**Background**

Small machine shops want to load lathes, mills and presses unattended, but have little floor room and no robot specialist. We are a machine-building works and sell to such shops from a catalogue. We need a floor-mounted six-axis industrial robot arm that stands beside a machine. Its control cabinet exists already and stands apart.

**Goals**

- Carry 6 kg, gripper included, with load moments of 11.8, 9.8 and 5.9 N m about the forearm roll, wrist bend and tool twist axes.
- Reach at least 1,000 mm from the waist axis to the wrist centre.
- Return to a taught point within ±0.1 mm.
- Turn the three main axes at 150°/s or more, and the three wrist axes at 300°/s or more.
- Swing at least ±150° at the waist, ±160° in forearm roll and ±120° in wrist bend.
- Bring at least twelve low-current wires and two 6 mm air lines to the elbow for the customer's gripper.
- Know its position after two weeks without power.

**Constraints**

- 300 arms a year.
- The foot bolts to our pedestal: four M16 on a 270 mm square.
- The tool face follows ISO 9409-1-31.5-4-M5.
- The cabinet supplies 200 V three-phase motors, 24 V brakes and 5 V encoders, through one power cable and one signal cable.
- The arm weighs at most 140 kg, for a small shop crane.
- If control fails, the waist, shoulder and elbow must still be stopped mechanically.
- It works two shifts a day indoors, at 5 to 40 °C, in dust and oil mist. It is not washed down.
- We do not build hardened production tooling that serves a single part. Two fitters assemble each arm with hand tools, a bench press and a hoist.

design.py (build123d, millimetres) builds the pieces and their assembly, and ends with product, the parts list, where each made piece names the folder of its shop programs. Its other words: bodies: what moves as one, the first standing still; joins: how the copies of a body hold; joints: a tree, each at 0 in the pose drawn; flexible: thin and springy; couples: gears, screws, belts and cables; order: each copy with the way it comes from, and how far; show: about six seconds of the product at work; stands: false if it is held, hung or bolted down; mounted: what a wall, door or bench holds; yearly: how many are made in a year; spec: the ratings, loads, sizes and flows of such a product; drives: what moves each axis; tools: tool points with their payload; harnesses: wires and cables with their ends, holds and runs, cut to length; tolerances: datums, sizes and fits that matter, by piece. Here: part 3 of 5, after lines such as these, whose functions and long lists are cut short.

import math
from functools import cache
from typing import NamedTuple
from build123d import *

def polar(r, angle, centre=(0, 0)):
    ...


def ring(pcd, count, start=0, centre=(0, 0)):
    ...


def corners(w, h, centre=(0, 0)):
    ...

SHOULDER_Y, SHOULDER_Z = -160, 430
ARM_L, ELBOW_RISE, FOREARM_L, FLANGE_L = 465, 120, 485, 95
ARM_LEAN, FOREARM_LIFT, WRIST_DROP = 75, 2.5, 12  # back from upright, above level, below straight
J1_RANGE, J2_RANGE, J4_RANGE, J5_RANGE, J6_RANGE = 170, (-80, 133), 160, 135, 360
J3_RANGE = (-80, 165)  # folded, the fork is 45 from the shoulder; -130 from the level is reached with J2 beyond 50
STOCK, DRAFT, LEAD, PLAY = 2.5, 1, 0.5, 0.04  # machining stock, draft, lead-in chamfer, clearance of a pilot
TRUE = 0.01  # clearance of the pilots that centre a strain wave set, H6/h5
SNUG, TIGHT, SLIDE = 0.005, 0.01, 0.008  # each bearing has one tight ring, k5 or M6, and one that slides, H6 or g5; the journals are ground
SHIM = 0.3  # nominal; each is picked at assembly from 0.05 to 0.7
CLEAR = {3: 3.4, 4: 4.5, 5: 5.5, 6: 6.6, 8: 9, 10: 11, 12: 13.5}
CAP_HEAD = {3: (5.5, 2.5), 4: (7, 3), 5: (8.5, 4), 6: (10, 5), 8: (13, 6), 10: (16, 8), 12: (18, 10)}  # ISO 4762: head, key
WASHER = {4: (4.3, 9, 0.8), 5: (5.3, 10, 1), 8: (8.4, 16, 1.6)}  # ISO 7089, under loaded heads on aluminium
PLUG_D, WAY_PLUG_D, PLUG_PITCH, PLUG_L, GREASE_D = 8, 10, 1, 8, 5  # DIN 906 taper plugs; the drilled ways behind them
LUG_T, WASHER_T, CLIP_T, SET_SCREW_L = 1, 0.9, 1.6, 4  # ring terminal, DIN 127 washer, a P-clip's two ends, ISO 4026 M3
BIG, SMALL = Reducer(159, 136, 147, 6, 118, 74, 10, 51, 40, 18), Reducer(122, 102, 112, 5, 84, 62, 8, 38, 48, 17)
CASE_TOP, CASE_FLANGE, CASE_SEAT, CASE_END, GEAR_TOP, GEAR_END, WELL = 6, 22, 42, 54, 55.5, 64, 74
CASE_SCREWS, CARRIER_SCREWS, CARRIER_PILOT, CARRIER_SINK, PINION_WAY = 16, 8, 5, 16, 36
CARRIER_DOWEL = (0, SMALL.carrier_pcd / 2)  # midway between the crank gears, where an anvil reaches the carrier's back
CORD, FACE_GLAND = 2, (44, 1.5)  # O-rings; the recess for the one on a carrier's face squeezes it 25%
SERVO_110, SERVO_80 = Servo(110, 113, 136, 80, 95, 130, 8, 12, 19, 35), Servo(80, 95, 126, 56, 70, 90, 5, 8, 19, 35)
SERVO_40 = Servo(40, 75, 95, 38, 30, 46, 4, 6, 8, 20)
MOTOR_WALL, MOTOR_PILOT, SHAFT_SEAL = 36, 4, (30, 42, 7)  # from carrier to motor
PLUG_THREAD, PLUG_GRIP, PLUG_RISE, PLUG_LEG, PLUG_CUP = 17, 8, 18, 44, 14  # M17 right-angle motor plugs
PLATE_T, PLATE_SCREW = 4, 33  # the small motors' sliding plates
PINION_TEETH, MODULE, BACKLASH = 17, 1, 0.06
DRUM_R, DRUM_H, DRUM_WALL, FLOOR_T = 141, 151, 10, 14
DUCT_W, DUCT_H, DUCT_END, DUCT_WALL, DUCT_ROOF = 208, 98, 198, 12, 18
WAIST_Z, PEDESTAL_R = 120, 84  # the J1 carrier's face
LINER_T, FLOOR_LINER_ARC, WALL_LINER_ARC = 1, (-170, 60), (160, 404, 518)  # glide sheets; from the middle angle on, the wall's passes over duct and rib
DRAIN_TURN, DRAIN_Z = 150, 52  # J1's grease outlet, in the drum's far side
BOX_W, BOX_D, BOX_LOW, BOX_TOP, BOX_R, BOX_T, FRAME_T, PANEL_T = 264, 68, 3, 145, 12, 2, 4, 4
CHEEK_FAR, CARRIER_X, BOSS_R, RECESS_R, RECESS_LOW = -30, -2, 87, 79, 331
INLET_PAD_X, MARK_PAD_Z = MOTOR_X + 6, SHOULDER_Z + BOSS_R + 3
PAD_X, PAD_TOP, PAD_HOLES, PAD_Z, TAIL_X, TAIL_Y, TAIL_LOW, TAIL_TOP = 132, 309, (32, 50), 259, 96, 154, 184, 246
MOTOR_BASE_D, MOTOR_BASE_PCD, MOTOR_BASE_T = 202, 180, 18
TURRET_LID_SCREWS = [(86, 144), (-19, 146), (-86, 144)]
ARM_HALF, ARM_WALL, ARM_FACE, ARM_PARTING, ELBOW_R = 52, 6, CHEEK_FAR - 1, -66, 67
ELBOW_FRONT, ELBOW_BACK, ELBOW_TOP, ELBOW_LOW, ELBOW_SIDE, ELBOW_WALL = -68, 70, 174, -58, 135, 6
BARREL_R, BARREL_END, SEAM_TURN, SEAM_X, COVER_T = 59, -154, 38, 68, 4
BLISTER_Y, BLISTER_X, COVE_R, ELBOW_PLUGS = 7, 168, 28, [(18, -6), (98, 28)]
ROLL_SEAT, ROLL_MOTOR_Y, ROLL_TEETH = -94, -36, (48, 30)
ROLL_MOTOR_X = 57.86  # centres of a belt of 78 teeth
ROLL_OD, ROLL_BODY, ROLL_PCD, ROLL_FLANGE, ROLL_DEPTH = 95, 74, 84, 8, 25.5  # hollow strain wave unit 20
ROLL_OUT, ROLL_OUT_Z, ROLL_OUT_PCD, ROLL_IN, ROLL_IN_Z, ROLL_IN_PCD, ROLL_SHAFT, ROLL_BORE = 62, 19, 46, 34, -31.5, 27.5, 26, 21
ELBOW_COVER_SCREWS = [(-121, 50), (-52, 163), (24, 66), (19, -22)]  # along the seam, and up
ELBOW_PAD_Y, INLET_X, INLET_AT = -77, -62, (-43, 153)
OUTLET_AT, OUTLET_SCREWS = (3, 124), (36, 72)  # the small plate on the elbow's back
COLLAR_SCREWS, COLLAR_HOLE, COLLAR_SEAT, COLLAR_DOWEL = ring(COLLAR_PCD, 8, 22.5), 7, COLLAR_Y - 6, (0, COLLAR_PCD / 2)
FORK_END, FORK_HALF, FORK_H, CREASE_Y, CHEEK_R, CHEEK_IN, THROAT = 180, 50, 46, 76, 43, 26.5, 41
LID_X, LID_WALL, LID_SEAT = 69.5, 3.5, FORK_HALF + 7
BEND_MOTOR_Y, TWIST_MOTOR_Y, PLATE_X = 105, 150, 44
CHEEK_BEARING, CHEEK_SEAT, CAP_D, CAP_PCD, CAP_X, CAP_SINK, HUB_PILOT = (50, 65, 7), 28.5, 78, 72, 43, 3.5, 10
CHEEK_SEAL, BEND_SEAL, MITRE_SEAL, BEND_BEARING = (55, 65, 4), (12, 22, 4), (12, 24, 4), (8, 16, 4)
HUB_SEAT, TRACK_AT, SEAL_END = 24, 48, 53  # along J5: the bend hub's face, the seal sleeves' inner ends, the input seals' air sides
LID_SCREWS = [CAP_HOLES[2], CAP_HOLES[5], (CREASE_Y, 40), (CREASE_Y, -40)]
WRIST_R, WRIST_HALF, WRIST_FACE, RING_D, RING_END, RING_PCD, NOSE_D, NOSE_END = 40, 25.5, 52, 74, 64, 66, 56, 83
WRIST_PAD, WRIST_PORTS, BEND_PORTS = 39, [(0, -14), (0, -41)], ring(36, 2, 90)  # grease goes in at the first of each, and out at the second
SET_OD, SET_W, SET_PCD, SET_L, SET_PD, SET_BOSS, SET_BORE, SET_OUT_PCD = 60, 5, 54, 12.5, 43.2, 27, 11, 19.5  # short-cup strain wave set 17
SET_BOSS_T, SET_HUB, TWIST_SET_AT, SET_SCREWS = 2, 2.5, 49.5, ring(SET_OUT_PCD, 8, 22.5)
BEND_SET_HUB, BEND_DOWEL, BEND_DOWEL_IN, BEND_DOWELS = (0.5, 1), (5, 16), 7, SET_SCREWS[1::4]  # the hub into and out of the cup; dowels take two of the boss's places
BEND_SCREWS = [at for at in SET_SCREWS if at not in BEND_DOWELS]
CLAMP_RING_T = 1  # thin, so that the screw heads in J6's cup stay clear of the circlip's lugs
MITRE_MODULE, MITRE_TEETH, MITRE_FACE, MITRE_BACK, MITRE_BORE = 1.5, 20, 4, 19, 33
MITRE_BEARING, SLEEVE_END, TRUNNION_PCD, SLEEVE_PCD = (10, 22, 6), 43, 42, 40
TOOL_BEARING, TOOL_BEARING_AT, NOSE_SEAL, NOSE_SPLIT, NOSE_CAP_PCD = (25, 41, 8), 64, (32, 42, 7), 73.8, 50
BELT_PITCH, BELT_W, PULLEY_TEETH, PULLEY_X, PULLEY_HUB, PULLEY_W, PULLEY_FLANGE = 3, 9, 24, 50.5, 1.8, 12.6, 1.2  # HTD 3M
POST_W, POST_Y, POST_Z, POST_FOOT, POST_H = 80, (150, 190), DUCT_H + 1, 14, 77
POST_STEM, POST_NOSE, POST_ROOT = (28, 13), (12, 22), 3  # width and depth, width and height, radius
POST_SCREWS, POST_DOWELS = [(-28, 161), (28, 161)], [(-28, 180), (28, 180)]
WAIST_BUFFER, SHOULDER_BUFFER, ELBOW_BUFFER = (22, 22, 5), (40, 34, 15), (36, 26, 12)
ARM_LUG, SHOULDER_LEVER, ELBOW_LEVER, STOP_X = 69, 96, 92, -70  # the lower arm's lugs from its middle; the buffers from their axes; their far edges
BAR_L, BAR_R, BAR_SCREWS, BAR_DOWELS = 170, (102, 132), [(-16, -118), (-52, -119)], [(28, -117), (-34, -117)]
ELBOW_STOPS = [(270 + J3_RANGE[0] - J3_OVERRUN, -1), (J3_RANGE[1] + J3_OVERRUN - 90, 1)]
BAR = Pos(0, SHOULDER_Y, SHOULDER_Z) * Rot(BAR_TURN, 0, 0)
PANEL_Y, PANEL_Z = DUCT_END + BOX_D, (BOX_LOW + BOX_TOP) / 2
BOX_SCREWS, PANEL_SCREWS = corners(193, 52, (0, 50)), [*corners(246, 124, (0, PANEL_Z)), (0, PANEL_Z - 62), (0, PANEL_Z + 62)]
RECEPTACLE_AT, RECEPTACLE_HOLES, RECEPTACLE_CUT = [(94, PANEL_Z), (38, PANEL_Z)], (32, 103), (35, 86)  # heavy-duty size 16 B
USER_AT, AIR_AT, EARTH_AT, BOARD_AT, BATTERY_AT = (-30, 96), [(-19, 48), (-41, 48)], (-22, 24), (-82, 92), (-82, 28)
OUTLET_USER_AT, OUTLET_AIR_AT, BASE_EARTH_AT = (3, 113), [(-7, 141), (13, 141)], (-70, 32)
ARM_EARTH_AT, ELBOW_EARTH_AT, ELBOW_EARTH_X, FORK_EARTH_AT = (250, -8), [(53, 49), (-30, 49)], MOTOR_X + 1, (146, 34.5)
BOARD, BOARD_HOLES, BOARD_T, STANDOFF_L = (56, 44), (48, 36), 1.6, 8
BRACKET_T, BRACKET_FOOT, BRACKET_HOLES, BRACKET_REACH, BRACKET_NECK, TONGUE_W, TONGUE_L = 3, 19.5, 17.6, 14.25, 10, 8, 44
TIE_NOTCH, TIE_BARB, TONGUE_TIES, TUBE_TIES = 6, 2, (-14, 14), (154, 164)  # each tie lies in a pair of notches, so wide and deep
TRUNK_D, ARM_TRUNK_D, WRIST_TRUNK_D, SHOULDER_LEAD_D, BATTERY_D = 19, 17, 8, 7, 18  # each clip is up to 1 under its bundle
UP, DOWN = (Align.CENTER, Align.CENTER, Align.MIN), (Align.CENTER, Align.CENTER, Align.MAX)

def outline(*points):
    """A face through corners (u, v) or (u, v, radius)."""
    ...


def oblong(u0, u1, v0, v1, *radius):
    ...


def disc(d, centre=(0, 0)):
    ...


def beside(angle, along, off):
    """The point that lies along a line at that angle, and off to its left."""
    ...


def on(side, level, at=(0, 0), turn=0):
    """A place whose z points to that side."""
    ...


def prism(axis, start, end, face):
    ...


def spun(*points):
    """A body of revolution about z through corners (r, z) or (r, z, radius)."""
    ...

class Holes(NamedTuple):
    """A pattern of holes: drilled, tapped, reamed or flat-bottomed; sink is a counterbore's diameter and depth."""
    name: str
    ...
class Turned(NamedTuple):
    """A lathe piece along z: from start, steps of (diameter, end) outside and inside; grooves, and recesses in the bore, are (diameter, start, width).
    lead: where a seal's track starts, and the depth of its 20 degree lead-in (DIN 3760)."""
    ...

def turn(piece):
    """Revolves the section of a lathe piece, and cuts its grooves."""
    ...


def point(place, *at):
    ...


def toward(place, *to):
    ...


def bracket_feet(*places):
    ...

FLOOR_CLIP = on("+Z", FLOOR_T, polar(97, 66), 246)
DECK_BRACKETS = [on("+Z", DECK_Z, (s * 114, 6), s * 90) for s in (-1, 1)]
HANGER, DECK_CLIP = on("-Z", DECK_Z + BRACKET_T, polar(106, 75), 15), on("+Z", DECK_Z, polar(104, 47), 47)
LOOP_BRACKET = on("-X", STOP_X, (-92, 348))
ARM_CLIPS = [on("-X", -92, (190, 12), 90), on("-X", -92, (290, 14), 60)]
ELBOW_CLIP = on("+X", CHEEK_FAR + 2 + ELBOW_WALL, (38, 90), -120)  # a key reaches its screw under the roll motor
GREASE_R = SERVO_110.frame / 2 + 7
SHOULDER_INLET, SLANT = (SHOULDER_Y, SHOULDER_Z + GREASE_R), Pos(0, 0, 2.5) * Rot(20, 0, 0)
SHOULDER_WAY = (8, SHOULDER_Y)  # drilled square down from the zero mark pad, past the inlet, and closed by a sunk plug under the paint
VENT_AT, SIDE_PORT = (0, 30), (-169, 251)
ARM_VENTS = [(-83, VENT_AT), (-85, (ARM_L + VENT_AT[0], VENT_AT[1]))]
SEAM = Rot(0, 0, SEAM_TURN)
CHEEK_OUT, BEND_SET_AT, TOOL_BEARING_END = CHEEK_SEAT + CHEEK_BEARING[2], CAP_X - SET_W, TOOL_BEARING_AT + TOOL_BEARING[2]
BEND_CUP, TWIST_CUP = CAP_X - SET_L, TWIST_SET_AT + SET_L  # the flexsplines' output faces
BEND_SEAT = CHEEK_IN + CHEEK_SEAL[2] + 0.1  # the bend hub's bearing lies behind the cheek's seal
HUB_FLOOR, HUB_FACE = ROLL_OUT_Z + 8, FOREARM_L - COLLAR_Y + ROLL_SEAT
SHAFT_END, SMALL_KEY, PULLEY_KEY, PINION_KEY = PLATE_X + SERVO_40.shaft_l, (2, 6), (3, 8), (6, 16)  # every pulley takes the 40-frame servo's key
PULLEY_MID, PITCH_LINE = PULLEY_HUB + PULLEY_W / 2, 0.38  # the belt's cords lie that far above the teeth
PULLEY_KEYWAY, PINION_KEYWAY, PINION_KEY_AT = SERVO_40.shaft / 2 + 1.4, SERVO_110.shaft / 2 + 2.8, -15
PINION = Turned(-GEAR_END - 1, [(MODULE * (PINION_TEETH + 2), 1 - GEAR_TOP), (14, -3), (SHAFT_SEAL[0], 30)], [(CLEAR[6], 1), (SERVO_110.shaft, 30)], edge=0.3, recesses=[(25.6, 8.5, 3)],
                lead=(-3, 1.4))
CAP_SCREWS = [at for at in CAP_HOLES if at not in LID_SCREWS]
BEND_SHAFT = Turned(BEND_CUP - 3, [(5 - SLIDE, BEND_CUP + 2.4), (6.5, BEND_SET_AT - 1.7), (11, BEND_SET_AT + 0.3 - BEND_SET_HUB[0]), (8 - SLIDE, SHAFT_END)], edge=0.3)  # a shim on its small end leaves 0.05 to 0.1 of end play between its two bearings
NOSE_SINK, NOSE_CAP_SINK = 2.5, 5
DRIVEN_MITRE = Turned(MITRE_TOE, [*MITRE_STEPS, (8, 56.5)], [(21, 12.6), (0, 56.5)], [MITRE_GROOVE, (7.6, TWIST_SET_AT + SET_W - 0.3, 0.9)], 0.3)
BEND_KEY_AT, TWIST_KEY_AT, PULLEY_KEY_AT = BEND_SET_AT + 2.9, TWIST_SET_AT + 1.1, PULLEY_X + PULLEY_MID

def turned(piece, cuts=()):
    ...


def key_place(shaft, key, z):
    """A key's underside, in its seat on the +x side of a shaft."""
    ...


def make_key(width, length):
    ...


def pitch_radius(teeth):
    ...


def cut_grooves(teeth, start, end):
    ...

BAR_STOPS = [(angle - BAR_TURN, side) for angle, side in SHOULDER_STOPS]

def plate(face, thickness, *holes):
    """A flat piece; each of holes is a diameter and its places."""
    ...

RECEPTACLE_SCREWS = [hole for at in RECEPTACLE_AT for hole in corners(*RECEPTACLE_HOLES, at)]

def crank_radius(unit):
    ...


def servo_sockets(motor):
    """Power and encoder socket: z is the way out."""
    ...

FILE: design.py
def make_servo_case(motor):
    half, screws = motor.frame / 2, ring(motor.pcd, 4, 45)
    with BuildPart() as case:
        with BuildSketch():
            Rectangle(motor.frame, motor.frame)
            Circle(motor.pcd / 2 + motor.screw + 0.5, mode=Mode.INTERSECT)
        extrude(amount=motor.flange)
        with BuildSketch(Plane.XY.offset(motor.flange)) as section:
            Rectangle(motor.frame - 2, motor.frame - 2)
            with Locations(*corners(motor.frame, motor.frame)):  # flutes for the screws
                flute = 2 * (half - screws[0][0] + motor.screw)
                RectangleRounded(flute, flute, motor.screw, mode=Mode.SUBTRACT)
            fillet([v for v in section.vertices() if max(abs(v.X), abs(v.Y)) > half - 1.1], motor.frame / 40)
        extrude(amount=motor.body - motor.flange)
        Cylinder(motor.cap / 2, motor.length, align=UP, rotation=(0, 0, 45))
        fillet(case.edges().group_by(Axis.Z)[-1], motor.cap / 16)
        Cylinder((motor.pilot - PLAY) / 2, MOTOR_PILOT - 1, align=DOWN)
        chamfer(case.edges().group_by(Axis.Z)[0], LEAD)
        if motor is SERVO_110:
            for z in (motor.flange + 12, motor.body - 14):  # seams of the end shields
                add(prism("Z", z, z + 1, disc(2 * motor.frame) - oblong(2 - half, half - 2, 2 - half, half - 2)), mode=Mode.SUBTRACT)
            with Locations((0, 0, motor.flange + 12)), PolarLocations(half, 4), Locations(*[(0, y) for y in (-24, -17, 17, 24)]):  # cooling ribs
                Box(6, 3, motor.body - motor.flange - 25, align=UP, mode=Mode.SUBTRACT)
            with Locations((0, 0, motor.body)), PolarLocations(half - 8, 4), Locations((0, 23), (0, -23)):  # tie bolts
                Hole(3.5, 3)
                with Locations((0, 0, -3)):
                    add(make_cap_screw(3, 6))
            add(prism("Z", motor.body + 5, motor.body + 6, disc(motor.cap + 2) - disc(motor.cap - 2)), mode=Mode.SUBTRACT)  # seam of the encoder's cover
        for socket in servo_sockets(motor):
            with Locations(socket):
                if motor is SERVO_110:
                    Cylinder(10, 12, align=DOWN)
                    Cylinder(PLUG_THREAD / 2, PLUG_GRIP, align=UP)
                else:
                    Box(*((20, 16, 9) if motor is SERVO_80 else (13, 8.8, 12)), align=DOWN)
        with Locations(*[(*at, motor.flange) for at in screws]):
            Hole(CLEAR[motor.screw] / 2, motor.flange)
        add(rotor_body(motor, 0.3), mode=Mode.SUBTRACT)
    return case.part


def rotor_body(motor, gap=0):
    """Shaft, magnets and brake disc."""
    r, core, brake = motor.shaft / 2 - 0.01 + gap, 0.24 * motor.frame + gap, 0.82 * motor.body
    return spun((0, -motor.shaft_l), (r - LEAD, -motor.shaft_l), (r, LEAD - motor.shaft_l), (r, 14 - gap), (core, 14 - gap), (core, 0.66 * motor.body + gap), (r, 0.66 * motor.body + gap),
                (r, brake - gap), (core, brake - gap), (core, brake + 3 + gap), (r, brake + 3 + gap), (r, motor.body + 8 + gap), (0, motor.body + 8 + gap))


def make_servo_rotor(motor):
    with BuildPart() as rotor:
        add(Rot(0, 0, 180) * rotor_body(motor))
        if motor is SERVO_40:
            add(key_place(motor.shaft, PULLEY_KEY, PLATE_X - PULLEY_KEY_AT) * make_key(*PULLEY_KEY), mode=Mode.SUBTRACT)
        else:
            add(key_place(motor.shaft, PINION_KEY, PINION_KEY_AT) * make_key(*PINION_KEY), mode=Mode.SUBTRACT)
            with Locations(on("-Z", -motor.shaft_l)):
                Hole(3, 16)
    return rotor.part


def make_motor_plug():
    with BuildPart() as plug:  # right-angled, screwed onto its socket
        Cylinder(11.5, PLUG_RISE + 12.5, align=UP, rotation=(0, 0, 180))
        fillet(plug.edges().group_by(Axis.Z)[-1], 7)
        add(on("+X", 0, (0, PLUG_RISE)) * spun((0, 0), (9.5, 0), (9.5, 14), (12, 14, 1), (12, 32, 1), (9.5, 32), (8.5, PLUG_LEG), (6.5, PLUG_LEG),
                                               (6.5, PLUG_LEG - PLUG_CUP), (0, PLUG_LEG - PLUG_CUP)))
        Cylinder(PLUG_THREAD / 2, PLUG_GRIP, align=UP, mode=Mode.SUBTRACT)
        for s in (1, -1):  # the ears of its cable clamp, and their screws
            with Locations((PLUG_LEG - 4, s * 10.5, PLUG_RISE)):
                Box(7, 7, 8)
                with Locations(on("+Z", 4), on("-Z", -4)):
                    add(make_cap_screw(3, 3))
    return plug.part


def make_roll_unit_housing():
    return turned(Turned(-ROLL_DEPTH, [(ROLL_BODY - PLAY, 0), (ROLL_OD, ROLL_FLANGE), (ROLL_BODY, ROLL_OUT_Z - 4)], [(ROLL_SHAFT + 0.6, 2), (ROLL_OUT + 0.6, ROLL_OUT_Z - 4)]),
                  [Holes("screws", "+Z", ROLL_FLANGE, ring(ROLL_PCD, 12), 3.5, ROLL_FLANGE)])


def make_roll_unit_output():
    return turned(Turned(2.3, [(ROLL_OUT - PLAY, ROLL_OUT_Z)], [(ROLL_SHAFT + 0.6, ROLL_OUT_Z)]), [Holes("screws", "+Z", ROLL_OUT_Z, ring(ROLL_OUT_PCD, 8, 22.5), 4, 10, "flat")])


def make_roll_unit_input():
    return turned(Turned(ROLL_IN_Z, [(ROLL_IN - PLAY, -ROLL_DEPTH - 0.3), (ROLL_SHAFT, ROLL_OUT_Z - 1)], [(ROLL_BORE, ROLL_OUT_Z - 1)]),
                  [Holes("screws", "-Z", ROLL_IN_Z, ring(ROLL_IN_PCD, 6), 3, 5.7, "flat")])


def make_circular_spline():
    return turned(Turned(0, [(SET_OD - TRUE, SET_W)], [(SET_PD + 0.1, SET_W)], edge=0.3),
                  [Holes("threads", "+Z", SET_W, ring(SET_PCD, 6), 3, SET_W), Holes("screws", "+Z", SET_W, ring(SET_PCD, 6, 30), CLEAR[3], SET_W)])


def make_flexspline(dowels=()):
    r, boss, low = SET_PD / 2 - 0.15, SET_BOSS / 2, SET_W - SET_L
    with BuildPart() as cup:
        add(spun((0, low), (boss, low), (boss, low + 0.6), (r - 0.2, low + 0.6, 1.5), (r - 0.2, -0.5), (r, 0), (r, SET_W), (r - 0.7, SET_W), (r - 0.7, low + 1.1, 1),
                 (boss, low + 1.1), (boss, low + SET_BOSS_T), (0, low + SET_BOSS_T)))
        Hole(SET_BORE / 2)
        with Locations(*SET_SCREWS):
            Hole(CLEAR[4] / 2)
        for at in dowels:
            with Locations(at):
                Hole(BEND_DOWEL[0] / 2)
    return cup.part


def make_wave_generator(inward=0, outward=SET_HUB):
    """Its hub stands so far into the cup, and out of it."""
    with BuildPart() as plug:
        turn(Turned(0.3 - inward, [(12, 0.3)] * (inward > 0) + [(SET_PD - 2, SET_W), (10.6, SET_W + outward)], [(8 + SNUG, SET_W + outward)], edge=0.3))
        add(prism("Z", SET_W - 1, SET_W, disc(38) - disc(33)), mode=Mode.SUBTRACT)  # gap between the races
        add(prism("Z", -inward, SET_W + outward, oblong(0, 4.9, -SMALL_KEY[0] / 2, SMALL_KEY[0] / 2)), mode=Mode.SUBTRACT)
    return plug.part


def make_bearing_ring(bore, outside, width, outer):
    """One ring of a rolling bearing, its bore at mid-tolerance."""
    split_d, raceway = bore + 0.32 * (outside - bore), bore + 0.2 * (outside - bore)
    if outer:
        return turned(Turned(0, [(outside, width)], [(split_d + 0.1, 0.3 * width), (raceway + 0.1, 0.7 * width), (split_d + 0.1, width)], edge=0.15))
    return turned(Turned(0, [(split_d, width)], [(bore - SNUG, width)], [(raceway, 0.3 * width - 0.01, 0.4 * width + 0.02)], 0.15))


def make_shaft_seal(shaft, outside, width):
    r, h = shaft / 2, (outside - shaft) / 2
    with BuildPart() as seal:  # the air side lies on z = 0
        add(spun(*[(r + a * h, b * width) for a, b in ((0.93, 0), (1, 0.1), (1, 0.9), (0.93, 1), (0.72, 1), (0.72, 0.28))],
                 *[(r + a * width, b * width) for a, b in ((0.3, 0.28), (0.3, 0.95), (0.23, 0.95), (0, 0.72), (0.2, 0.28), (0.22, 0))]))
    return seal.part


def make_o_ring(bore):
    with BuildPart() as seal:
        Torus((bore + CORD) / 2, CORD / 2)
    return seal.part

def make_circlip(groove, free, thickness):
    with BuildPart() as clip:
        with BuildSketch():
            Circle(max(groove, free) / 2)
            Circle(min(groove, free) / 2, mode=Mode.SUBTRACT)
            Rectangle(groove, groove / 6, align=(Align.MAX, Align.CENTER), mode=Mode.SUBTRACT)
        extrude(amount=thickness)
    return clip.part


def make_pulley(teeth, flanged):
    """Only the motor's pulley has flanges, so that the belt slides off the other. A key drives it, and a set screw on the key holds it in place."""
    end, r = PULLEY_HUB + PULLEY_W, pitch_radius(teeth)
    tips, rim, first = (2 * (r - PITCH_LINE), end - PULLEY_FLANGE), round(2 * r + 3), PULLEY_HUB + PULLEY_FLANGE
    steps = [(10.5, PULLEY_HUB), (rim, first), tips, (rim, end)] if flanged else [tips]
    with BuildPart() as pulley:
        turn(Turned(0 if flanged else first, steps, [(8 + SNUG, steps[-1][1])], edge=0.3))
        cut_grooves(teeth, first, tips[1])
        add(prism("Z", 0, end, oblong(0, PULLEY_KEYWAY, -PULLEY_KEY[0] / 2, PULLEY_KEY[0] / 2)), mode=Mode.SUBTRACT)  # DIN 6885 keyway
        with Locations(on("+X", r, (0, PULLEY_MID))):
            Hole(1.5, r)
    return pulley.part


def make_belt(centres, driven=PULLEY_TEETH, driving=PULLEY_TEETH):
    large, small = pitch_radius(driven), pitch_radius(driving)
    leaves = math.degrees(math.acos((large - small) / centres))
    wrap, span = large * math.radians(180 - leaves), centres * math.sin(math.radians(leaves))
    half = wrap + span + small * math.radians(leaves)

    def along(s, h):  # s along the pitch line from behind the driven pulley, h outside it
        if s < wrap:
            return polar(large + h, 180 - math.degrees(s / large))
        return beside(leaves - 90, s - wrap, large + h) if s < wrap + span else polar(small + h, math.degrees((half - s) / small), (centres, 0))

    inside = [along((k + 0.5) * BELT_PITCH + s, h) for k in range(round(half / BELT_PITCH)) for s, h in ((-0.95, -0.37), (-0.5, -1.45), (0.5, -1.45), (0.95, -0.37))]
    a, b, c, d = (along(s, 0.8) for s in (0, wrap, wrap + span, half))
    with BuildPart() as belt:
        with BuildSketch():
            with BuildLine():
                rear, front = ThreePointArc(b, a, (b[0], -b[1])), ThreePointArc((c[0], -c[1]), d, c)
                Line(rear @ 1, front @ 0)
                Line(front @ 1, rear @ 0)
            make_face()
            add(outline(*inside, *[(x, -y) for x, y in inside[::-1]]), mode=Mode.SUBTRACT)
        extrude(amount=BELT_W / 2, both=True)
    return belt.part


def socket_screw(d, length, head, high, key):
    with BuildPart() as screw:
        add(spun((0, -length), (0.39 * d, -length), (d / 2, 0.12 * d - length), (d / 2, 0), *([(head / 2, 0), (head / 2, 0.9 * high), (0.46 * head, high)] if high else []), (0, high)))
        with BuildSketch(Plane.XY.offset(high)):
            RegularPolygon(key / 2, 6, major_radius=False)
        extrude(amount=-0.55 * d, mode=Mode.SUBTRACT)
    return screw.part


def make_cap_screw(d, length):
    return socket_screw(d, length, CAP_HEAD[d][0], d, CAP_HEAD[d][1])


def make_set_screw(d=3, length=SET_SCREW_L, key=1.5):
    return socket_screw(d, length, d, 0, key)


def make_grease_plug(d=PLUG_D):
    return socket_screw(d, PLUG_L, d, 0, d / 2)


def make_port_plug():
    return socket_screw(PLUG_D, PLUG_L, 12, 3, 4)


def make_washer(bore, outside, thickness):
    return plate(disc(outside), thickness, (bore, [(0, 0)]))


def make_dowel(d, length):
    return turned(Turned(0, [(d, length)], edge=d / 10))


def clip_centre(d):
    return -d / 2 - 7.5, 0, d / 2 + 2.3


def make_p_clip(d):
    x, _, z = clip_centre(d)
    with BuildPart() as clip:
        add(prism("Y", -6, 6, disc(2 * z, (x, z))))
        add(prism("Z", 0, CLIP_T, outline((x + 1, -6), (6, -6, 4), (6, 6, 4), (x + 1, 6))))
        add(prism("Y", -6, 6, disc(d, (x, z))), mode=Mode.SUBTRACT)
        Hole(CLEAR[4] / 2)
    return clip.part


def hexagon(flats, start, end):
    return prism("Z", start, end, outline(*ring(flats / math.cos(math.pi / 6), 6)))


def make_cable_gland():
    with BuildPart() as gland:
        add(spun((0, -9), (12.5, -9), (12.5, 0), (13.5, 0), (13.5, 22, 4), (0, 22)))
        add([hexagon(28, 0, 4), hexagon(28, 8, 16)])
        Hole(ARM_TRUNK_D / 2 + 0.25)
    return gland.part


def make_panel_fitting(thread, inside, flats, outside, bore):
    """A socket or air union that a nut holds in a panel, whose outer face is z = 0."""
    with BuildPart() as fitting:
        turn(Turned(-inside, [(thread, outside)]))
        add(hexagon(flats, 0, 3))
        with Locations((0, 0, outside)):
            Hole(bore / 2, outside - 4 if bore > 8 else outside + inside)
    return fitting.part


def make_panel_nut(thread, flats):
    with BuildPart() as nut:
        add(hexagon(flats, 0, 3))
        Hole(thread / 2)
    return nut.part


def make_receptacle():
    w, h = RECEPTACLE_CUT
    with BuildPart() as housing:  # bulkhead housing with its locking lever
        with BuildSketch():
            RectangleRounded(w + 8, h + 28, 4)
        extrude(amount=4)
        with BuildSketch():
            RectangleRounded(w + 8, h + 7, 5)
        extrude(amount=27)
        add(prism("X", w / 2 + 3, w / 2 + 8, outline((-24, 12), (24, 12), (18, 34, 5), (-18, 34, 5))))
        with BuildSketch():
            RectangleRounded(w - 1, h - 2, 2)
        extrude(amount=27, mode=Mode.SUBTRACT)
        with GridLocations(*RECEPTACLE_HOLES, 2, 2):
            Hole(CLEAR[4] / 2)
    return housing.part


def make_contact_insert(cavity=3):
    with BuildPart() as insert:
        with BuildSketch(Plane.XY.offset(-6)):
            RectangleRounded(RECEPTACLE_CUT[0] - 1, RECEPTACLE_CUT[1] - 2, 2)
        extrude(amount=28)
        with Locations((0, 0, 22)), GridLocations(6, 6.5, 4, 10):
            Hole(cavity / 2, 8)
    return insert.part


def make_battery():
    return turned(Turned(-26, [(BATTERY_D, 26)], edge=1))


# ---- The links' frames
ARM = Pos(0, SHOULDER_Y, SHOULDER_Z) * Rot(90 - ARM_LEAN, 0, 0)
ELBOW = ARM * Pos(0, ARM_L, 0) * Rot(ARM_LEAN - 90 - FOREARM_LIFT, 0, 0)
FOREARM = ELBOW * Pos(0, -FOREARM_L, ELBOW_RISE)
WRIST = FOREARM * Rot(WRIST_DROP, 0, 0)
J1, J2, J3 = on("+Z", WAIST_Z, turn=90), on("+X", CARRIER_X, (SHOULDER_Y, SHOULDER_Z), -90), ELBOW * on("+X", CARRIER_X)
J4, J5, J5_NEAR, J6 = ELBOW * on("-Y", ROLL_SEAT, (0, ELBOW_RISE)), FOREARM * on("-X", 0), FOREARM * on("+X", 0), WRIST * on("-Y", 0)
WRIST_FAR, WRIST_NEAR, FLIP = WRIST * on("-X", 0), WRIST * on("+X", 0), Rot(180, 0, 0)

# ---- Where each copy lies, on which body, and at which step it goes in
# Cap screws are class 12.9, zinc flake coated. All but the earth screws take thread locker, and the taper plugs sealant. Torques in N m:
#   into steel and iron: M3 2.0, M4 4.5, M5 9, M6 15, M8 37, M10 73, M12 125; on degreased faces the tool flange's eight M3 hold 39 N m, 1.7 times J6's peak
#   into aluminium, or with the head straight on it: M3 1.1, M4 2.7, M5 5.5
# The still joints of the wrist's two grease rooms are closed with liquid gasket, and the seal sleeves' bores with retaining compound.
PLACES, BODIES, JOINS, JOINTS, COUPLES, DRIVES, SOCKETS, EARTHS, ORDER = {}, {}, [], [], [], [], {}, {}, []


def copies(piece, body, *places):
    first = len(PLACES.setdefault(piece, []))
    PLACES[piece] += places
    names = [f"{piece}-{first + k + 1}" for k in range(len(places))]
    BODIES.setdefault(body, []).extend(names)
    return names


def step(steps, names, come, travel):
    steps.append({"put": names, "from": come, "travel": travel})
    return names


def put(steps, piece, body, *places, come=(0, 0, 1), travel=90):
    """Puts copies in at one step; they come from that way of their own frame."""
    return step(steps, copies(piece, body, *places), toward(places[0], *come), travel)


def put_group(steps, name, group, come, travel=120):
    steps.append({"group": name, "steps": group})
    step(steps, ["@" + name], come, travel)


def screws(steps, size, body, frame, z=0, at=((0, 0),)):
    return put(steps, f"Screw {size}", body, *[frame * Pos(*p, z) for p in at], travel=int(size.partition("x")[2]) + 15)


def join(how, host, *names):
    JOINS.extend([name, host, how] for name in names)


def washered_screws(steps, size, body, frame, z, at):
    thread = size.partition("x")[0]
    put(steps, f"Washer {thread}", body, *[frame * Pos(*p, z) for p in at], travel=25)
    screws(steps, size, body, frame, z + WASHER[int(thread[1:])][2], at)


def bearing(steps, size, place, housing, shaft, tight, come=1):
    """housing and shaft: the body of each ring; tight: the one ring that is pressed, and the copy that it sits on."""
    rings = {ring: copies(f"Bearing {size} {ring} ring", body, place)[0] for ring, body in (("outer", housing), ("inner", shaft))}
    join("press", tight[1], rings[tight[0]])
    step(steps, list(rings.values()), toward(place, 0, 0, come), 60)


def fit_buffers(steps, piece, body, host, *places):
    for place in places:
        join("glue", host, *put(steps, piece, body, place, travel=20))


def buffer_places(frame, stops, lever, flank, buffer):
    return [frame * Rot(angle, 0, 0) * on("-Z" if side > 0 else "+Z", side * (flank + buffer[2]), (STOP_X + buffer[1] / 2, lever)) for angle, side in stops]


def hinge(name, parent, body, frame, *span):
    JOINTS.append({"name": name, "type": "hinge", "on": parent, "moves": body, "at": point(frame, 0, 0, 0), "axis": toward(frame, 0, 0, 1), **({"range": span} if span else {})})


def follow(body, parent, frame, drive, between, **how):
    hinge(body, parent, body, frame)
    COUPLES.append({"follows": body, "drive": drive, "between": between, **how})


def fit_reducer(steps, joint, size, unit, frame, case_frame, carrier_body, case_body, sense, pinion):
    """A cycloidal reducer, screwed on by its case. The joint turns the cranks, and these the motor."""
    group = []
    case, carrier = copies(f"{size} reducer case", case_body, case_frame), copies(f"{size} reducer carrier", carrier_body, frame)
    cranks = []
    for k, angle in enumerate((0, 180)):
        place = frame * Pos(*polar(crank_radius(unit), angle)) * Rot(0, 0, angle + 180 + (180 + angle * PINION_TEETH) / unit.gear_teeth)
        cranks += copies(f"{size} reducer crank", f"{joint} crank {k + 1}", place)
        follow(f"{joint} crank {k + 1}", carrier_body, place, joint, [cranks[k], *(case if joint == "J2" else carrier)], ratio=sense * unit.pins, unit=True)
    follow(f"{joint} rotor", carrier_body, frame, f"{joint} crank 1", [pinion, cranks[0]], ratio=-unit.gear_teeth / PINION_TEETH)
    group.append({"put": case + carrier + cranks})
    if unit is SMALL:  # pressed on the bench with the carrier on the anvil, so that the main bearings take no force
        join("press", carrier[0], *put(group, "Dowel 6x16", carrier_body, frame * Pos(*CARRIER_DOWEL, -9)))
    put(group, f"{size} O-ring", case_body, case_frame * Pos(0, 0, -CASE_SEAT - 5), come=(0, 0, -1), travel=30)
    put_group(steps, f"{joint} reducer", group, toward(frame, 0, 0, 1))
    screws(steps, f"M{unit.case_screw}x30", case_body, case_frame, -CASE_FLANGE, ring(unit.case_pcd, CASE_SCREWS, 11.25))


def fit_face_ring(steps, frame, body):
    put(steps, "Face O-ring", body, frame * Pos(0, 0, FACE_GLAND[1] / 2), come=(0, 0, -1), travel=50)


def fit_carrier(steps, unit, frame, body, wall, inlet):
    fit, size = (screws, "M10x35") if unit is BIG else (washered_screws, "M8x35")
    fit(steps, size, body, frame, MOTOR_WALL - CARRIER_SINK, ring(unit.carrier_pcd, CARRIER_SCREWS, 22.5))
    join("press", wall, *put(steps, "Shaft seal", body, frame * Pos(0, 0, 23 + SHAFT_SEAL[2]) * FLIP, come=(0, 0, -1)))
    put(steps, "Grease plug", body, inlet, travel=25)


def fit_main_motor(steps, joint, motor, frame, body, **rating):
    group, face, name = [], frame * Pos(0, 0, MOTOR_WALL), f"Servo {motor.frame}"
    unit = copies(f"{name} case", body, face) + copies(f"{name} rotor", f"{joint} rotor", face)
    group.append({"put": unit})
    put(group, "Pinion key", f"{joint} rotor", face * key_place(motor.shaft, PINION_KEY, PINION_KEY_AT), travel=20)
    put(group, "Input pinion", f"{joint} rotor", frame, come=(0, 0, -1))
    put(group, "Bonded seal", f"{joint} rotor", frame * FLIP * Pos(0, 0, -PINION.start), travel=20)  # keeps grease out of the pinion's bore
    screws(group, "M6x80", f"{joint} rotor", PLACES["Bonded seal"][-1], 1)
    SOCKETS[joint] = [(unit[0], face * socket) for socket in servo_sockets(motor)]
    if motor is SERVO_110:
        put(group, "Motor plug", body, *[place for _, place in SOCKETS[joint]], travel=30)
    put_group(steps, f"{joint} motor", group, toward(frame, 0, 0, 1), 260)
    screws(steps, "M8x25" if motor is SERVO_110 else "M5x16", body, face, motor.flange, ring(motor.pcd, 4, 45))
    DRIVES.append({"joint": joint, "by": unit, "brake": True, **rating})


def fit_pulley(steps, body, place, piece="Plain pulley"):
    key = place * key_place(SERVO_40.shaft, PULLEY_KEY, PULLEY_MID)
    put(steps, "Pulley key", body, key, travel=10)
    pulley = put(steps, piece, body, place, travel=30)
    put(steps, "Set screw", body, key * Pos(0, 0, PULLEY_KEY[0] + SET_SCREW_L), travel=12)
    return pulley[0]


def fit_small_motor(steps, joint, face, body, **rating):
    """A wrist motor on its sliding plate, with its pulley. The roll motor brings its belt, and slides it onto the roll pulley."""
    group, rotor, seat = [], f"{joint} rotor", face * FLIP * Pos(0, 0, PULLEY_X - PLATE_X)
    unit = copies("Servo 40 case", body, face) + copies("Servo 40 rotor", rotor, face)
    group.append({"put": unit})
    put(group, "Motor plate", body, face * Pos(0, 0, -PLATE_T), come=(0, 0, -1))
    screws(group, "M4x10", body, face, SERVO_40.flange, ring(SERVO_40.pcd, 2, 45))
    slots = [(0, PLATE_SCREW), (0, -PLATE_SCREW)]
    wheel = fit_pulley(group, rotor, seat, "Roll motor pulley" if joint == "J4" else "Flanged pulley")
    if joint == "J4":
        put(group, "Roll belt", body, seat * Pos(ROLL_MOTOR_X, 0, PULLEY_MID) * Rot(0, 0, 180), travel=30)
        steps += [{"group": "J4 motor", "steps": group}, {"put": ["@J4 motor"], "path": [toward(face, 0, 0, 22), toward(ELBOW, 0, 0, -5), toward(face, 0, 0, 45), (180, 0, 0)]}]
        screws(steps, "M4x12", body, face, 0, slots)
    else:
        put_group(steps, f"{joint} motor", group, toward(face, 0, 0, -1))
        screws(steps, "M4x12", body, face * FLIP, PLATE_T, slots)
    SOCKETS[joint] = [(unit[0], face * socket) for socket in servo_sockets(SERVO_40)]
    DRIVES.append({"joint": joint, "by": unit, "brake": True, **rating})
    return wheel


def fit_clip(steps, piece, body, place, screw="M4x6"):
    clip = put(steps, piece, body, place, travel=40)
    screws(steps, screw, body, place, CLIP_T)
    return clip[0]


def fit_earth(steps, name, body, place, screw="M4x8"):
    """A ring terminal on bare metal; its wire leaves along the place's x."""
    put(steps, "Lock washer", body, place * Pos(0, 0, LUG_T), travel=20)
    stud = screws(steps, screw, body, place, LUG_T + WASHER_T)[0]
    EARTHS[name] = {"on": stud, "by": "ring M4", "at": point(place, 0, 0, 0), "out": toward(place, 1, 0, 0), "row": toward(place, 0, 0, 1),
                    **({"after": stud} if steps is ORDER else {})}


def fit_services(steps, body, y, user_at, air_at):
    """User socket and two air unions in a plate whose outer face lies at y."""
    for piece, places in (("User socket", [user_at]), ("Air union", air_at)):
        put(steps, piece, body, *[y * on("+Y", 0, at) for at in places])
        put(steps, piece + " nut", body, *[y * on("-Y", -PANEL_T, at) for at in places])


# Base and waist
put(ORDER, "Base", "base", Location())
put(ORDER, "Grease plug", "base", Rot(0, 0, DRAIN_TURN) * on("+X", DRUM_R + 1, (0, DRAIN_Z)), travel=20)
for piece, place in (("Floor liner", on("+Z", FLOOR_T, turn=FLOOR_LINER_ARC[0])), ("Wall liner", Rot(0, 0, WALL_LINER_ARC[0]))):  # bonded to the fettled, painted race, and greased
    join("glue", "Base-1", *put(ORDER, piece, "base", place, travel=DRUM_H))
fit_reducer(ORDER, "J1", "Large", BIG, J1, J1, "turret", "base", -1, "Input pinion-1")
fit_clip(ORDER, "Trunk clip", "base", FLOOR_CLIP, "M4x8")
turret = []
put(turret, "Turret", "turret", Location())
put(turret, "Way plug", "turret", on("+Z", MARK_PAD_Z - 0.3, SHOULDER_WAY), travel=40)
for side, s in (("+X", 1), ("-X", -1)):  # the transport bracket's holes and the side port lead into the motor's room
    put(turret, "Pad plug", "turret", *[on(side, s * (PAD_X + 2.5), at) for at in corners(*PAD_HOLES, (0, PAD_Z))], travel=25)
put(turret, "Side plug", "turret", on("+X", 69, SIDE_PORT), travel=25)
put(turret, "Motor base", "turret", J1 * Rot(0, 0, 180), come=(0, 0, -1))
screws(turret, "M8x20", "turret", J1 * FLIP, MOTOR_BASE_T - MOTOR_WALL - 8, ring(MOTOR_BASE_PCD, 8))
put(turret, "Deck bracket", "turret", HANGER, come=(0, 0, -1))
put(turret, "Screw M4x8", "turret", *[p * Pos(0, 0, -BRACKET_T) * FLIP for p in bracket_feet(HANGER)], travel=20)
put(turret, "Deck bracket", "turret", *DECK_BRACKETS, travel=150)
put(turret, "Screw M4x8", "turret", *bracket_feet(*DECK_BRACKETS), travel=20)
fit_face_ring(turret, J1, "turret")
fit_face_ring(turret, J2, "turret")
post, POST = [], Pos(0, 0, POST_Z)
put(post, "Stop post", "base", POST)
fit_buffers(post, "Waist buffer", "base", "Stop post-1",
            *[POST * on(side, s * POST_NOSE[0] / 2, (POST_Y[1] - WAIST_BUFFER[0] / 2, POST_H - WAIST_BUFFER[1] / 2), 90) for side, s in (("+X", 1), ("-X", -1))])
join("press", "Base-1", *put(ORDER, "Dowel 8x24", "base", *[POST * Pos(*at, -12) for at in POST_DOWELS]))
put_group(ORDER, "stop post", post, (0, 0, 1))
screws(ORDER, "M10x30", "base", POST, POST_FOOT, POST_SCREWS)
put_group(ORDER, "turret", turret, (0, 0, 1))
fit_clip(ORDER, "Shoulder clip", "turret", DECK_CLIP, "M4x8")
fit_carrier(ORDER, BIG, J1, "turret", "Motor base-1", J1 * Pos(0, -GREASE_R, MOTOR_WALL))
fit_main_motor(ORDER, "J1", SERVO_110, J1, "turret", rated=380, peak=1000, speed=170)

# Lower arm and shoulder
arm = []
put(arm, "Lower arm", "lower arm", ARM)
fit_reducer(arm, "J2", "Large", BIG, J2, ARM * on("+X", CARRIER_X), "turret", "lower arm", 1, "Input pinion-2")
fit_reducer(arm, "J3", "Small", SMALL, J3, ARM * on("+X", CARRIER_X, (ARM_L, 0)), "elbow", "lower arm", 1, "Input pinion-3")
put(arm, "Grease plug", "lower arm", *[ARM * on("-X", *vent) for vent in ARM_VENTS])
put_group(ORDER, "lower arm", arm, (-1, 0, 0))
fit_carrier(ORDER, BIG, J2, "turret", "Turret-1", on("+X", INLET_PAD_X, SHOULDER_INLET))
fit_main_motor(ORDER, "J2", SERVO_110, J2, "turret", rated=380, peak=1000, speed=170)
bar = []
put(bar, "Stop bar", "turret", BAR)
fit_buffers(bar, "Shoulder buffer", "turret", "Stop bar-1", *buffer_places(BAR, BAR_STOPS, SHOULDER_LEVER, ARM_LUG, SHOULDER_BUFFER))
join("press", "Turret-1", *put(ORDER, "Dowel 12x40", "turret", *[BAR * on("-X", CHEEK_FAR + 20, at) for at in BAR_DOWELS]))
put_group(ORDER, "stop bar", bar, (-1, 0, 0))
put(ORDER, "Screw M12x60", "turret", *[BAR * on("-X", STOP_X, at) for at in BAR_SCREWS])
put(ORDER, "Loop bracket", "turret", LOOP_BRACKET)
put(ORDER, "Screw M4x8", "turret", *bracket_feet(LOOP_BRACKET), travel=20)
for place in ARM_CLIPS:
    fit_clip(ORDER, "Arm clip", "lower arm", ARM * place)
fit_earth(ORDER, "arm_earth", "lower arm", ARM * on("-X", -92, ARM_EARTH_AT, 180))

# Elbow and roll
elbow = []
put(elbow, "Elbow housing", "elbow", ELBOW)
fit_face_ring(elbow, J3, "elbow")
fit_buffers(elbow, "Elbow buffer", "elbow", "Elbow housing-1", *buffer_places(ELBOW, ELBOW_STOPS, ELBOW_LEVER, ARM_HALF, ELBOW_BUFFER))
put_group(ORDER, "elbow", elbow, (1, 0, 0))
fit_carrier(ORDER, SMALL, J3, "elbow", "Elbow housing-1", ELBOW * on("-Y", ELBOW_PAD_Y, ELBOW_PLUGS[0]))
put(ORDER, "Port plug", "elbow", ELBOW * on("-Y", ELBOW_PAD_Y, ELBOW_PLUGS[1]), travel=20)
put(ORDER, "Cable gland", "elbow", ELBOW * on("-X", INLET_X, INLET_AT, -15))
fit_main_motor(ORDER, "J3", SERVO_80, J3, "elbow", rated=170, peak=420, speed=200)
roll = [{"put": copies("Roll unit housing", "elbow", J4) + copies("Roll unit output", "forearm", J4) + copies("Roll unit input", "J4 input", J4)}]
put(roll, "Roll pulley", "J4 input", J4, come=(0, 0, -1))
screws(roll, "M3x10", "J4 input", J4 * FLIP, 5 - ROLL_IN_Z, ring(ROLL_IN_PCD, 6))
put_group(ORDER, "roll unit", roll, toward(J4, 0, 0, 1))
screws(ORDER, "M3x16", "elbow", J4, ROLL_FLANGE, ring(ROLL_PCD, 12))
join("press", "Elbow housing-1", *put(ORDER, "Roll seal", "elbow", ELBOW * on("+Y", BARREL_END + 1, (0, ELBOW_RISE)), come=(0, 0, -1)))
hub = []
put(hub, "Roll hub", "forearm", J4)
join("press", "Roll hub-1", *put(hub, "Guard tube", "forearm", J4, travel=140))
join("press", "Roll hub-1", *put(hub, "Dowel 5x12", "forearm", J4 * Pos(*COLLAR_DOWEL, HUB_FACE - 7)))
put_group(ORDER, "roll hub", hub, toward(J4, 0, 0, 1))
TUBE_BRACKET = J4 * Pos(0, polar(ROLL_OUT_PCD / 2, 67.5)[1] - BRACKET_REACH, HUB_FLOOR)
washered_screws(ORDER, "M4x16", "forearm", J4, HUB_FLOOR, ring(ROLL_OUT_PCD, 8, 157.5)[:6])
put(ORDER, "Tube bracket", "forearm", TUBE_BRACKET)
put(ORDER, "Screw M4x16", "forearm", *bracket_feet(TUBE_BRACKET))
ROLL_MOTOR = ELBOW * on("+Y", ROLL_MOTOR_Y, (ROLL_MOTOR_X, ELBOW_RISE), 180)
follow("J4 input", "elbow", J4, "J4", ["Roll unit input-1", "Roll unit output-1"], ratio=-50, unit=True)
follow("J4 rotor", "elbow", ROLL_MOTOR * FLIP, "J4 input", [fit_small_motor(ORDER, "J4", ROLL_MOTOR, "elbow", rated=18, peak=54, speed=340), "Roll pulley-1"], belt="Roll belt-1")
ROLL_BELT_TIGHT = ORDER[-1]["put"][-1]  # the wrist's harness passes through the belt, and so follows it
ORDER.append({"put": copies("Wrist clip", "elbow", ELBOW * ELBOW_CLIP), "path": [(20, 0, 0), toward(ELBOW, 0, 0, -12), (160, 0, 0)]})  # in under the roll motor
screws(ORDER, "M4x6", "elbow", ELBOW * ELBOW_CLIP, CLIP_T)
for name, at, leaves in zip(("roll_earth", "elbow_earth"), ELBOW_EARTH_AT, (125, 75)):
    fit_earth(ORDER, name, "elbow", ELBOW * on("+X", ELBOW_EARTH_X, at, leaves))


def mitre_cartridge(holder, gear, body, frame, turn):
    """A mitre gear in two bearings. The shim behind the gear sets the mesh, and the one under the circlip takes up the end play.
    The gear stands on the anvil by the floor of its recess; each bearing is pressed on by its inner ring, and the holder slides on between them."""
    group, tight = [], ("inner", gear + "-1")
    put(group, gear, body, frame * Rot(0, 0, turn))
    put(group, "Mitre shim", body, frame * Pos(0, 0, MITRE_BACK - SHIM), travel=60)
    bearing(group, 6900, frame * Pos(0, 0, MITRE_BACK), "wrist", body, tight)
    put(group, holder, "wrist", frame)
    bearing(group, 6900, frame * Pos(0, 0, SLEEVE_END - MITRE_BEARING[2]), "wrist", body, tight)
    put(group, "Mitre shim", body, frame * Pos(0, 0, SLEEVE_END), travel=30)
    join("snap", gear + "-1", *put(group, "Circlip 10", body, frame * Pos(0, 0, SLEEVE_END + SHIM), travel=30))
    return group


def fit_input_seal(steps, seal, holder, body, shaft, shaft_body, frame):
    """Closes a grease room toward its belt. The sleeve enters the lip from the air side."""
    join("press", holder, *put(steps, seal, body, frame * Pos(0, 0, SEAL_END) * FLIP, come=(0, 0, -1), travel=30))
    join("glue", shaft, *put(steps, "Seal sleeve", shaft_body, frame, travel=30))


# Wrist, built on the bench
wrist, nose, TWIST_SET, TWIST_INPUT = [], [], J6 * Pos(0, 0, TWIST_SET_AT + SET_W) * FLIP, J6 * Rot(0, 0, 180 / MITRE_TEETH)
put(wrist, "Wrist body", "wrist", WRIST)
put_group(wrist, "gear sleeve", mitre_cartridge("Gear sleeve", "Driven mitre gear", "J6 input", J6, 180 / MITRE_TEETH), toward(J6, 0, 0, 1))
screws(wrist, "M3x10", "wrist", J6, SLEEVE_END, ring(SLEEVE_PCD, 4, 45))
put(wrist, "Small key", "J6 input", TWIST_INPUT * key_place(8, SMALL_KEY, TWIST_KEY_AT), travel=8)
put(wrist, "Twist wave generator", "J6 input", TWIST_INPUT * Pos(0, 0, TWIST_SET_AT + SET_W) * FLIP, come=(0, 0, -1))
join("snap", "Driven mitre gear-1", *put(wrist, "Circlip 8", "J6 input", J6 * Pos(0, 0, DRIVEN_MITRE.grooves[1][1])))
put(nose, "Nose cap", "wrist", J6)
join("press", "Nose cap-1", *put(nose, "Nose seal", "wrist", J6 * Pos(0, 0, NOSE_END) * FLIP, come=(0, 0, -1)))
put(nose, "Tool flange", "flange", J6)
put(nose, "Flange shim", "flange", J6 * Pos(0, 0, TOOL_BEARING_END), come=(0, 0, -1), travel=30)
bearing(nose, "25x41", J6 * Pos(0, 0, TOOL_BEARING_AT), "wrist", "flange", ("inner", "Tool flange-1"), -1)
put(nose, "Nose", "wrist", J6, come=(0, 0, -1))
screws(nose, "M3x20", "wrist", TWIST_SET, -NOSE_CAP_SINK, ring(NOSE_CAP_PCD, 6))
put(nose, "Spacer ring", "flange", J6 * Pos(0, 0, TWIST_CUP), come=(0, 0, -1))
put(nose, "Twist flexspline", "flange", TWIST_SET)
put(nose, "Clamp ring", "flange", TWIST_SET * Pos(0, 0, SET_W - SET_L + SET_BOSS_T))
screws(nose, "M3x10", "flange", PLACES["Clamp ring"][0], CLAMP_RING_T, SET_SCREWS)  # the flange's journal has no wall for M4, so the ring bridges the cup's holes
put(nose, "Twist circular spline", "wrist", TWIST_SET)
screws(nose, "M3x10", "wrist", TWIST_SET, SET_W, ring(SET_PCD, 6, 30))
put_group(wrist, "nose", nose, toward(J6, 0, 0, 1))
screws(wrist, "M3x16", "wrist", J6, RING_END - NOSE_SINK, ring(RING_PCD, 12, 15))
put(wrist, "Grease plug", "wrist", *[WRIST * on("-Z", -WRIST_PAD, at) for at in WRIST_PORTS], travel=20)

# Forearm: the wrist goes between the cheeks, then hub and trunnion from the sides
forearm, cap, BEND_SET = [], [], J5 * Pos(0, 0, BEND_SET_AT)
put(forearm, "Forearm", "forearm", FOREARM)
join("press", "Forearm-1", *put(forearm, "Cheek seal", "forearm", J5 * Pos(0, 0, CHEEK_IN), travel=40))
put_group(forearm, "wrist", wrist, toward(FOREARM, 0, -1, 0))
trunnion = mitre_cartridge("Trunnion", "Driving mitre gear", "J6 cross shaft", WRIST_NEAR, 360 / MITRE_TEETH)
bearing(trunnion, 6810, J5_NEAR * Pos(0, 0, CHEEK_SEAT), "forearm", "wrist", ("inner", "Trunnion-1"))
fit_input_seal(trunnion, "Mitre seal", "Trunnion-1", "wrist", "Driving mitre gear-1", "J6 cross shaft", WRIST_NEAR)
put_group(forearm, "trunnion", trunnion, (1, 0, 0))
screws(forearm, "M3x18", "wrist", WRIST_NEAR, CHEEK_OUT + 1.5, ring(TRUNNION_PCD, 6, 30))
put(forearm, "Cheek shim", "forearm", J5_NEAR * Pos(0, 0, CHEEK_OUT))
put(forearm, "Bearing retainer", "forearm", J5_NEAR)
screws(forearm, "M3x10", "forearm", J5_NEAR, FORK_HALF - CAP_SINK, CAP_SCREWS)
bend_hub = []
put(bend_hub, "Bend hub", "wrist", WRIST_FAR)
bearing(bend_hub, 6810, J5 * Pos(0, 0, BEND_SEAT), "forearm", "wrist", ("inner", "Bend hub-1"))
bearing(bend_hub, 685, J5 * Pos(0, 0, BEND_SHAFT.start), "wrist", "J5 input", ("outer", "Bend hub-1"))
# Two dowels key flexspline, hub and wrist body together: twice J5's peak, with no friction, shears them at 150 MPa
join("press", "Bend hub-1", *put(bend_hub, "Dowel 5x16", "wrist", *[WRIST_FAR * Pos(*at, HUB_SEAT - BEND_DOWEL_IN) for at in BEND_DOWELS], travel=30))
put_group(forearm, "bend hub", bend_hub, (-1, 0, 0))
put(forearm, "Bend flexspline", "wrist", WRIST_FAR * Pos(0, 0, BEND_SET_AT))
screws(forearm, "M4x16", "wrist", WRIST_FAR, BEND_CUP + SET_BOSS_T, BEND_SCREWS)
put(cap, "Bend cap", "forearm", J5)
bearing(cap, 688, J5 * Pos(0, 0, TRACK_AT - BEND_BEARING[2]), "forearm", "J5 input", ("outer", "Bend cap-1"), -1)
put(cap, "Grease plug", "forearm", *[J5 * Pos(*at, CAP_X + 1 + PLUG_L) for at in BEND_PORTS], travel=20)
put(cap, "Bend circular spline", "forearm", BEND_SET, come=(0, 0, -1))
screws(cap, "M3x8", "forearm", J5, FORK_HALF - CAP_SINK, ring(SET_PCD, 6))
shaft = []
put(shaft, "Bend shaft", "J5 input", J5)
put(shaft, "Small key", "J5 input", J5 * key_place(8, SMALL_KEY, BEND_KEY_AT), travel=10)
put(shaft, "Bend wave generator", "J5 input", BEND_SET)
put(shaft, "Bend shim", "J5 input", J5 * Pos(0, 0, BEND_SHAFT.outside[0][1] - SHIM), come=(0, 0, -1), travel=30)
put_group(cap, "bend shaft", shaft, (1, 0, 0))
fit_input_seal(cap, "Bend seal", "Bend cap-1", "forearm", "Bend shaft-1", "J5 input", J5)
put_group(forearm, "bend cap", cap, (-1, 0, 0))
screws(forearm, "M3x10", "forearm", J5, FORK_HALF - CAP_SINK, CAP_SCREWS)
put_group(ORDER, "forearm", forearm, toward(J4, 0, 0, 1), 160)
for half in (COLLAR_SCREWS[2:6], COLLAR_SCREWS[6:] + COLLAR_SCREWS[:2]):
    washered_screws(ORDER, "M5x16", "forearm", FOREARM * on("-Y", COLLAR_SEAT), 0, half)
fit_earth(ORDER, "fork_earth", "forearm", FOREARM * on("-X", -PLATE_X, FORK_EARTH_AT, 30))

# The wrist motors' leads hang out of the fork's windows; each motor is plugged outside, and then slides in
BEND_MOTOR, TWIST_MOTOR = FOREARM * on("+X", -PLATE_X, (BEND_MOTOR_Y, 0)), FOREARM * on("-X", PLATE_X, (TWIST_MOTOR_Y, 0), 180)
bend_wheels = [fit_small_motor(ORDER, "J5", BEND_MOTOR, "forearm", rated=15, peak=29, speed=400), fit_pulley(ORDER, "J5 input", J5 * Pos(0, 0, PULLEY_X))]
twist_wheels = [fit_small_motor(ORDER, "J6", TWIST_MOTOR, "forearm", rated=10, peak=23, speed=600, **{"with": "J5"}),
                fit_pulley(ORDER, "J6 cross shaft", PLACES["Driving mitre gear"][0] * Pos(0, 0, PULLEY_X))]
for piece, frame in (("Bend belt", J5), ("Twist belt", J5_NEAR)):
    put(ORDER, piece, "forearm", frame * Pos(0, 0, PULLEY_X + PULLEY_MID), travel=30)
follow("J5 input", "forearm", J5_NEAR, "J5", ["Bend wave generator-1", "Bend flexspline-1"], ratio=-80, unit=True)
follow("J5 rotor", "forearm", BEND_MOTOR, "J5 input", bend_wheels, belt="Bend belt-1")
follow("J6 input", "wrist", J6, "J6", ["Twist wave generator-1", "Twist flexspline-1"], ratio=-50, unit=True)
follow("J6 cross shaft", "wrist", J5_NEAR, "J6 input", ["Driving mitre gear-1", "Driven mitre gear-1"], ratio=-1)
# Bending J5 also turns J6, by 1 in 50, and the controller cancels that; these couples leave it out
follow("J6 rotor", "forearm", TWIST_MOTOR * FLIP, "J6 cross shaft", twist_wheels, belt="Twist belt-1")

# Connector box, MIG stitch-welded from inside, and its plate
box, panel, outlet, PANEL, OUTLET = [], [], [], Pos(0, PANEL_Y + PANEL_T, 0), ELBOW * Pos(0, ELBOW_BACK + 0.5 + PANEL_T, 0)
put(box, "Box shell", "base", Location())
join("weld", "Box shell-1", *put(box, "Box front", "base", Location(), come=(0, -1, 0)), *put(box, "Box frame", "base", on("-Y", PANEL_Y), come=(0, 0, -1)))
put_group(ORDER, "connector box", box, (0, 1, 0))

put(ORDER, "Screw M5x10", "base", *[on("+Y", DUCT_END + BOX_T, at) for at in BOX_SCREWS], travel=30)
fit_earth(ORDER, "base_earth", "base", on("+Y", DUCT_END, BASE_EARTH_AT, -90))
put(panel, "Connector plate", "base", PANEL * on("-Y", 0))
# The standoffs are self-clinching: the sheet flows into a groove under their heads
join("press", "Connector plate-1", *put(panel, "Standoff", "base", *[PANEL * on("-Y", 0, at) for at in corners(*BOARD_HOLES, BOARD_AT)], come=(0, 0, -1)))
RECEPTACLES = [("Receptacle", "Contact insert"), ("Signal receptacle", "Signal insert")]
for k, (at, (housing, insert)) in enumerate(zip(RECEPTACLE_AT, RECEPTACLES)):  # their levers swing away from each other
    place = PANEL * on("+Y", 0, at, 180 * k)
    step(panel, copies(housing, "base", place) + copies(insert, "base", place), (0, 1, 0), 40)
put(panel, "Screw M4x8", "base", *[PANEL * on("+Y", 4, at) for at in RECEPTACLE_SCREWS])
fit_services(panel, "base", PANEL, USER_AT, AIR_AT)
put(panel, "Battery board", "base", PANEL * on("-Y", -STANDOFF_L, BOARD_AT))
screws(panel, "M3x8", "base", PLACES["Battery board"][0], BOARD_T, corners(*BOARD_HOLES))
BATTERY = on("-Y", PANEL_Y, BATTERY_AT, -90) * Pos(*clip_centre(BATTERY_D)) * Rot(90, 0, 0)
join("clamp", fit_clip(panel, "Battery clip", "base", on("-Y", PANEL_Y, BATTERY_AT, -90)), *put(panel, "Battery", "base", BATTERY))
fit_earth(panel, "earth", "base", on("-Y", PANEL_Y, EARTH_AT), "M4x6")
put_group(ORDER, "connector plate", panel, (0, 1, 0))
put(ORDER, "Screw M4x8", "base", *[PANEL * on("+Y", 0, at) for at in PANEL_SCREWS])
put(outlet, "Outlet plate", "elbow", OUTLET * on("-Y", 0))
fit_services(outlet, "elbow", OUTLET, OUTLET_USER_AT, OUTLET_AIR_AT)
put_group(ORDER, "outlet plate", outlet, toward(ELBOW, 0, 1, 0))
put(ORDER, "Screw M4x10", "elbow", *[OUTLET * on("+Y", 0, at) for at in corners(*OUTLET_SCREWS, OUTLET_AT)])

# Covers
put(ORDER, "Turret lid", "turret", Pos(0, 0, TAIL_TOP))
screws(ORDER, "M5x10", "turret", Pos(0, 0, TAIL_TOP), BOX_T, TURRET_LID_SCREWS)
put(ORDER, "Elbow cover", "elbow", ELBOW, come=(1, 0, 0), travel=140)
screws(ORDER, "M4x12", "elbow", ELBOW * SEAM * on("+X", SEAM_X), 4, ELBOW_COVER_SCREWS)
for place in (FOREARM, FOREARM * Rot(0, 180, 0)):
    put(ORDER, "Side cover", "forearm", place, come=(1, 0, 0))
    screws(ORDER, "M3x20", "forearm", place * on("+X", LID_SEAT), 0, LID_SCREWS[:2])
    screws(ORDER, "M3x14", "forearm", place * on("+X", LID_SEAT), 0, LID_SCREWS[2:])

ELBOW_ANGLE = FOREARM_LIFT - ARM_LEAN
hinge("J1", "base", "turret", J1, -J1_RANGE, J1_RANGE)
hinge("J2", "turret", "lower arm", J2, *[end + ARM_LEAN for end in J2_RANGE])
hinge("J3", "lower arm", "elbow", J3 * FLIP, *[end - ELBOW_ANGLE for end in J3_RANGE])
hinge("J4", "elbow", "forearm", J4, -J4_RANGE, J4_RANGE)
hinge("J5", "forearm", "wrist", J5_NEAR, -J5_RANGE - WRIST_DROP, J5_RANGE - WRIST_DROP)
hinge("J6", "wrist", "flange", J6, -J6_RANGE, J6_RANGE)


# ---- Harness
# The cabinet is left out. Its rails reach the arm at the two receptacles:
#   200 V three-phase from one amplifier an axis: J1, J2 5 A (15 A peak), J3 4 A, J4 to J6 1.1 A; power receptacle to each motor's power plug
#   24 V brake release from the cabinet's brake relays, 0.3 to 0.8 A each, in the same plugs; the stop circuit cuts both
#   5 V, 0.15 A and a data pair for each encoder; signal receptacle to each encoder plug. Each screen's drain has its own pin, FG, in every plug,
#     and so joins the encoder's case to the cabinet's earth bar
#   3.6 V, under 1 mA, from the lithium pack through the battery board's fuse and blocking diode to the signal receptacle, and on inside each screen
#   protective earth from the power insert's leading contact to connector plate and base, and by 1.5 mm2 on to lower arm, elbow and forearm
#     (0.04 ohm in all); each motor has its earth core too, and J1's and J2's bond the turret. Shared rings and contacts have barrels for their wires' sum
#   16 user cores (24 V, 0.5 A) in two cables, and two air tubes from the connector plate to the outlet plate on the elbow
def loose_end(by, place, z=0, **more):
    return {"by": by, "at": point(place, 0, 0, z), "out": toward(place, 0, 0, 1), "row": toward(place, 1, 0, 0), **more}


def end(copy, by, place, z=0, **more):
    return loose_end(by, place, z, on=copy, **more)


def clipped(copy, place, d, sense=1):
    return {"by": copy, "at": point(place, *clip_centre(d)), "along": toward(place, 0, sense, 0), "after": copy}


def tied(copy, place, height, off, notch=1, after="@turret"):
    return {"tie": copy, "at": point(place, TONGUE_TIES[notch], off, height - TIE_BARB - TONGUE_W / 2), "along": toward(place, 1, 0, 0), "after": after}


def round_waist(angle, z, r=112):
    return (*polar(r, angle), z)


def round_shoulder(angle, r):
    return (-103, *polar(r, angle, (SHOULDER_Y, SHOULDER_Z)))


ENDS = {"battery": {"board": "Battery board-1", "ref": "J3"}, **{name: EARTHS[name] for name in ("earth", "base_earth", "arm_earth", "elbow_earth")}}
WRIST_ENDS = {name: EARTHS[name] for name in ("roll_earth", "fork_earth")}
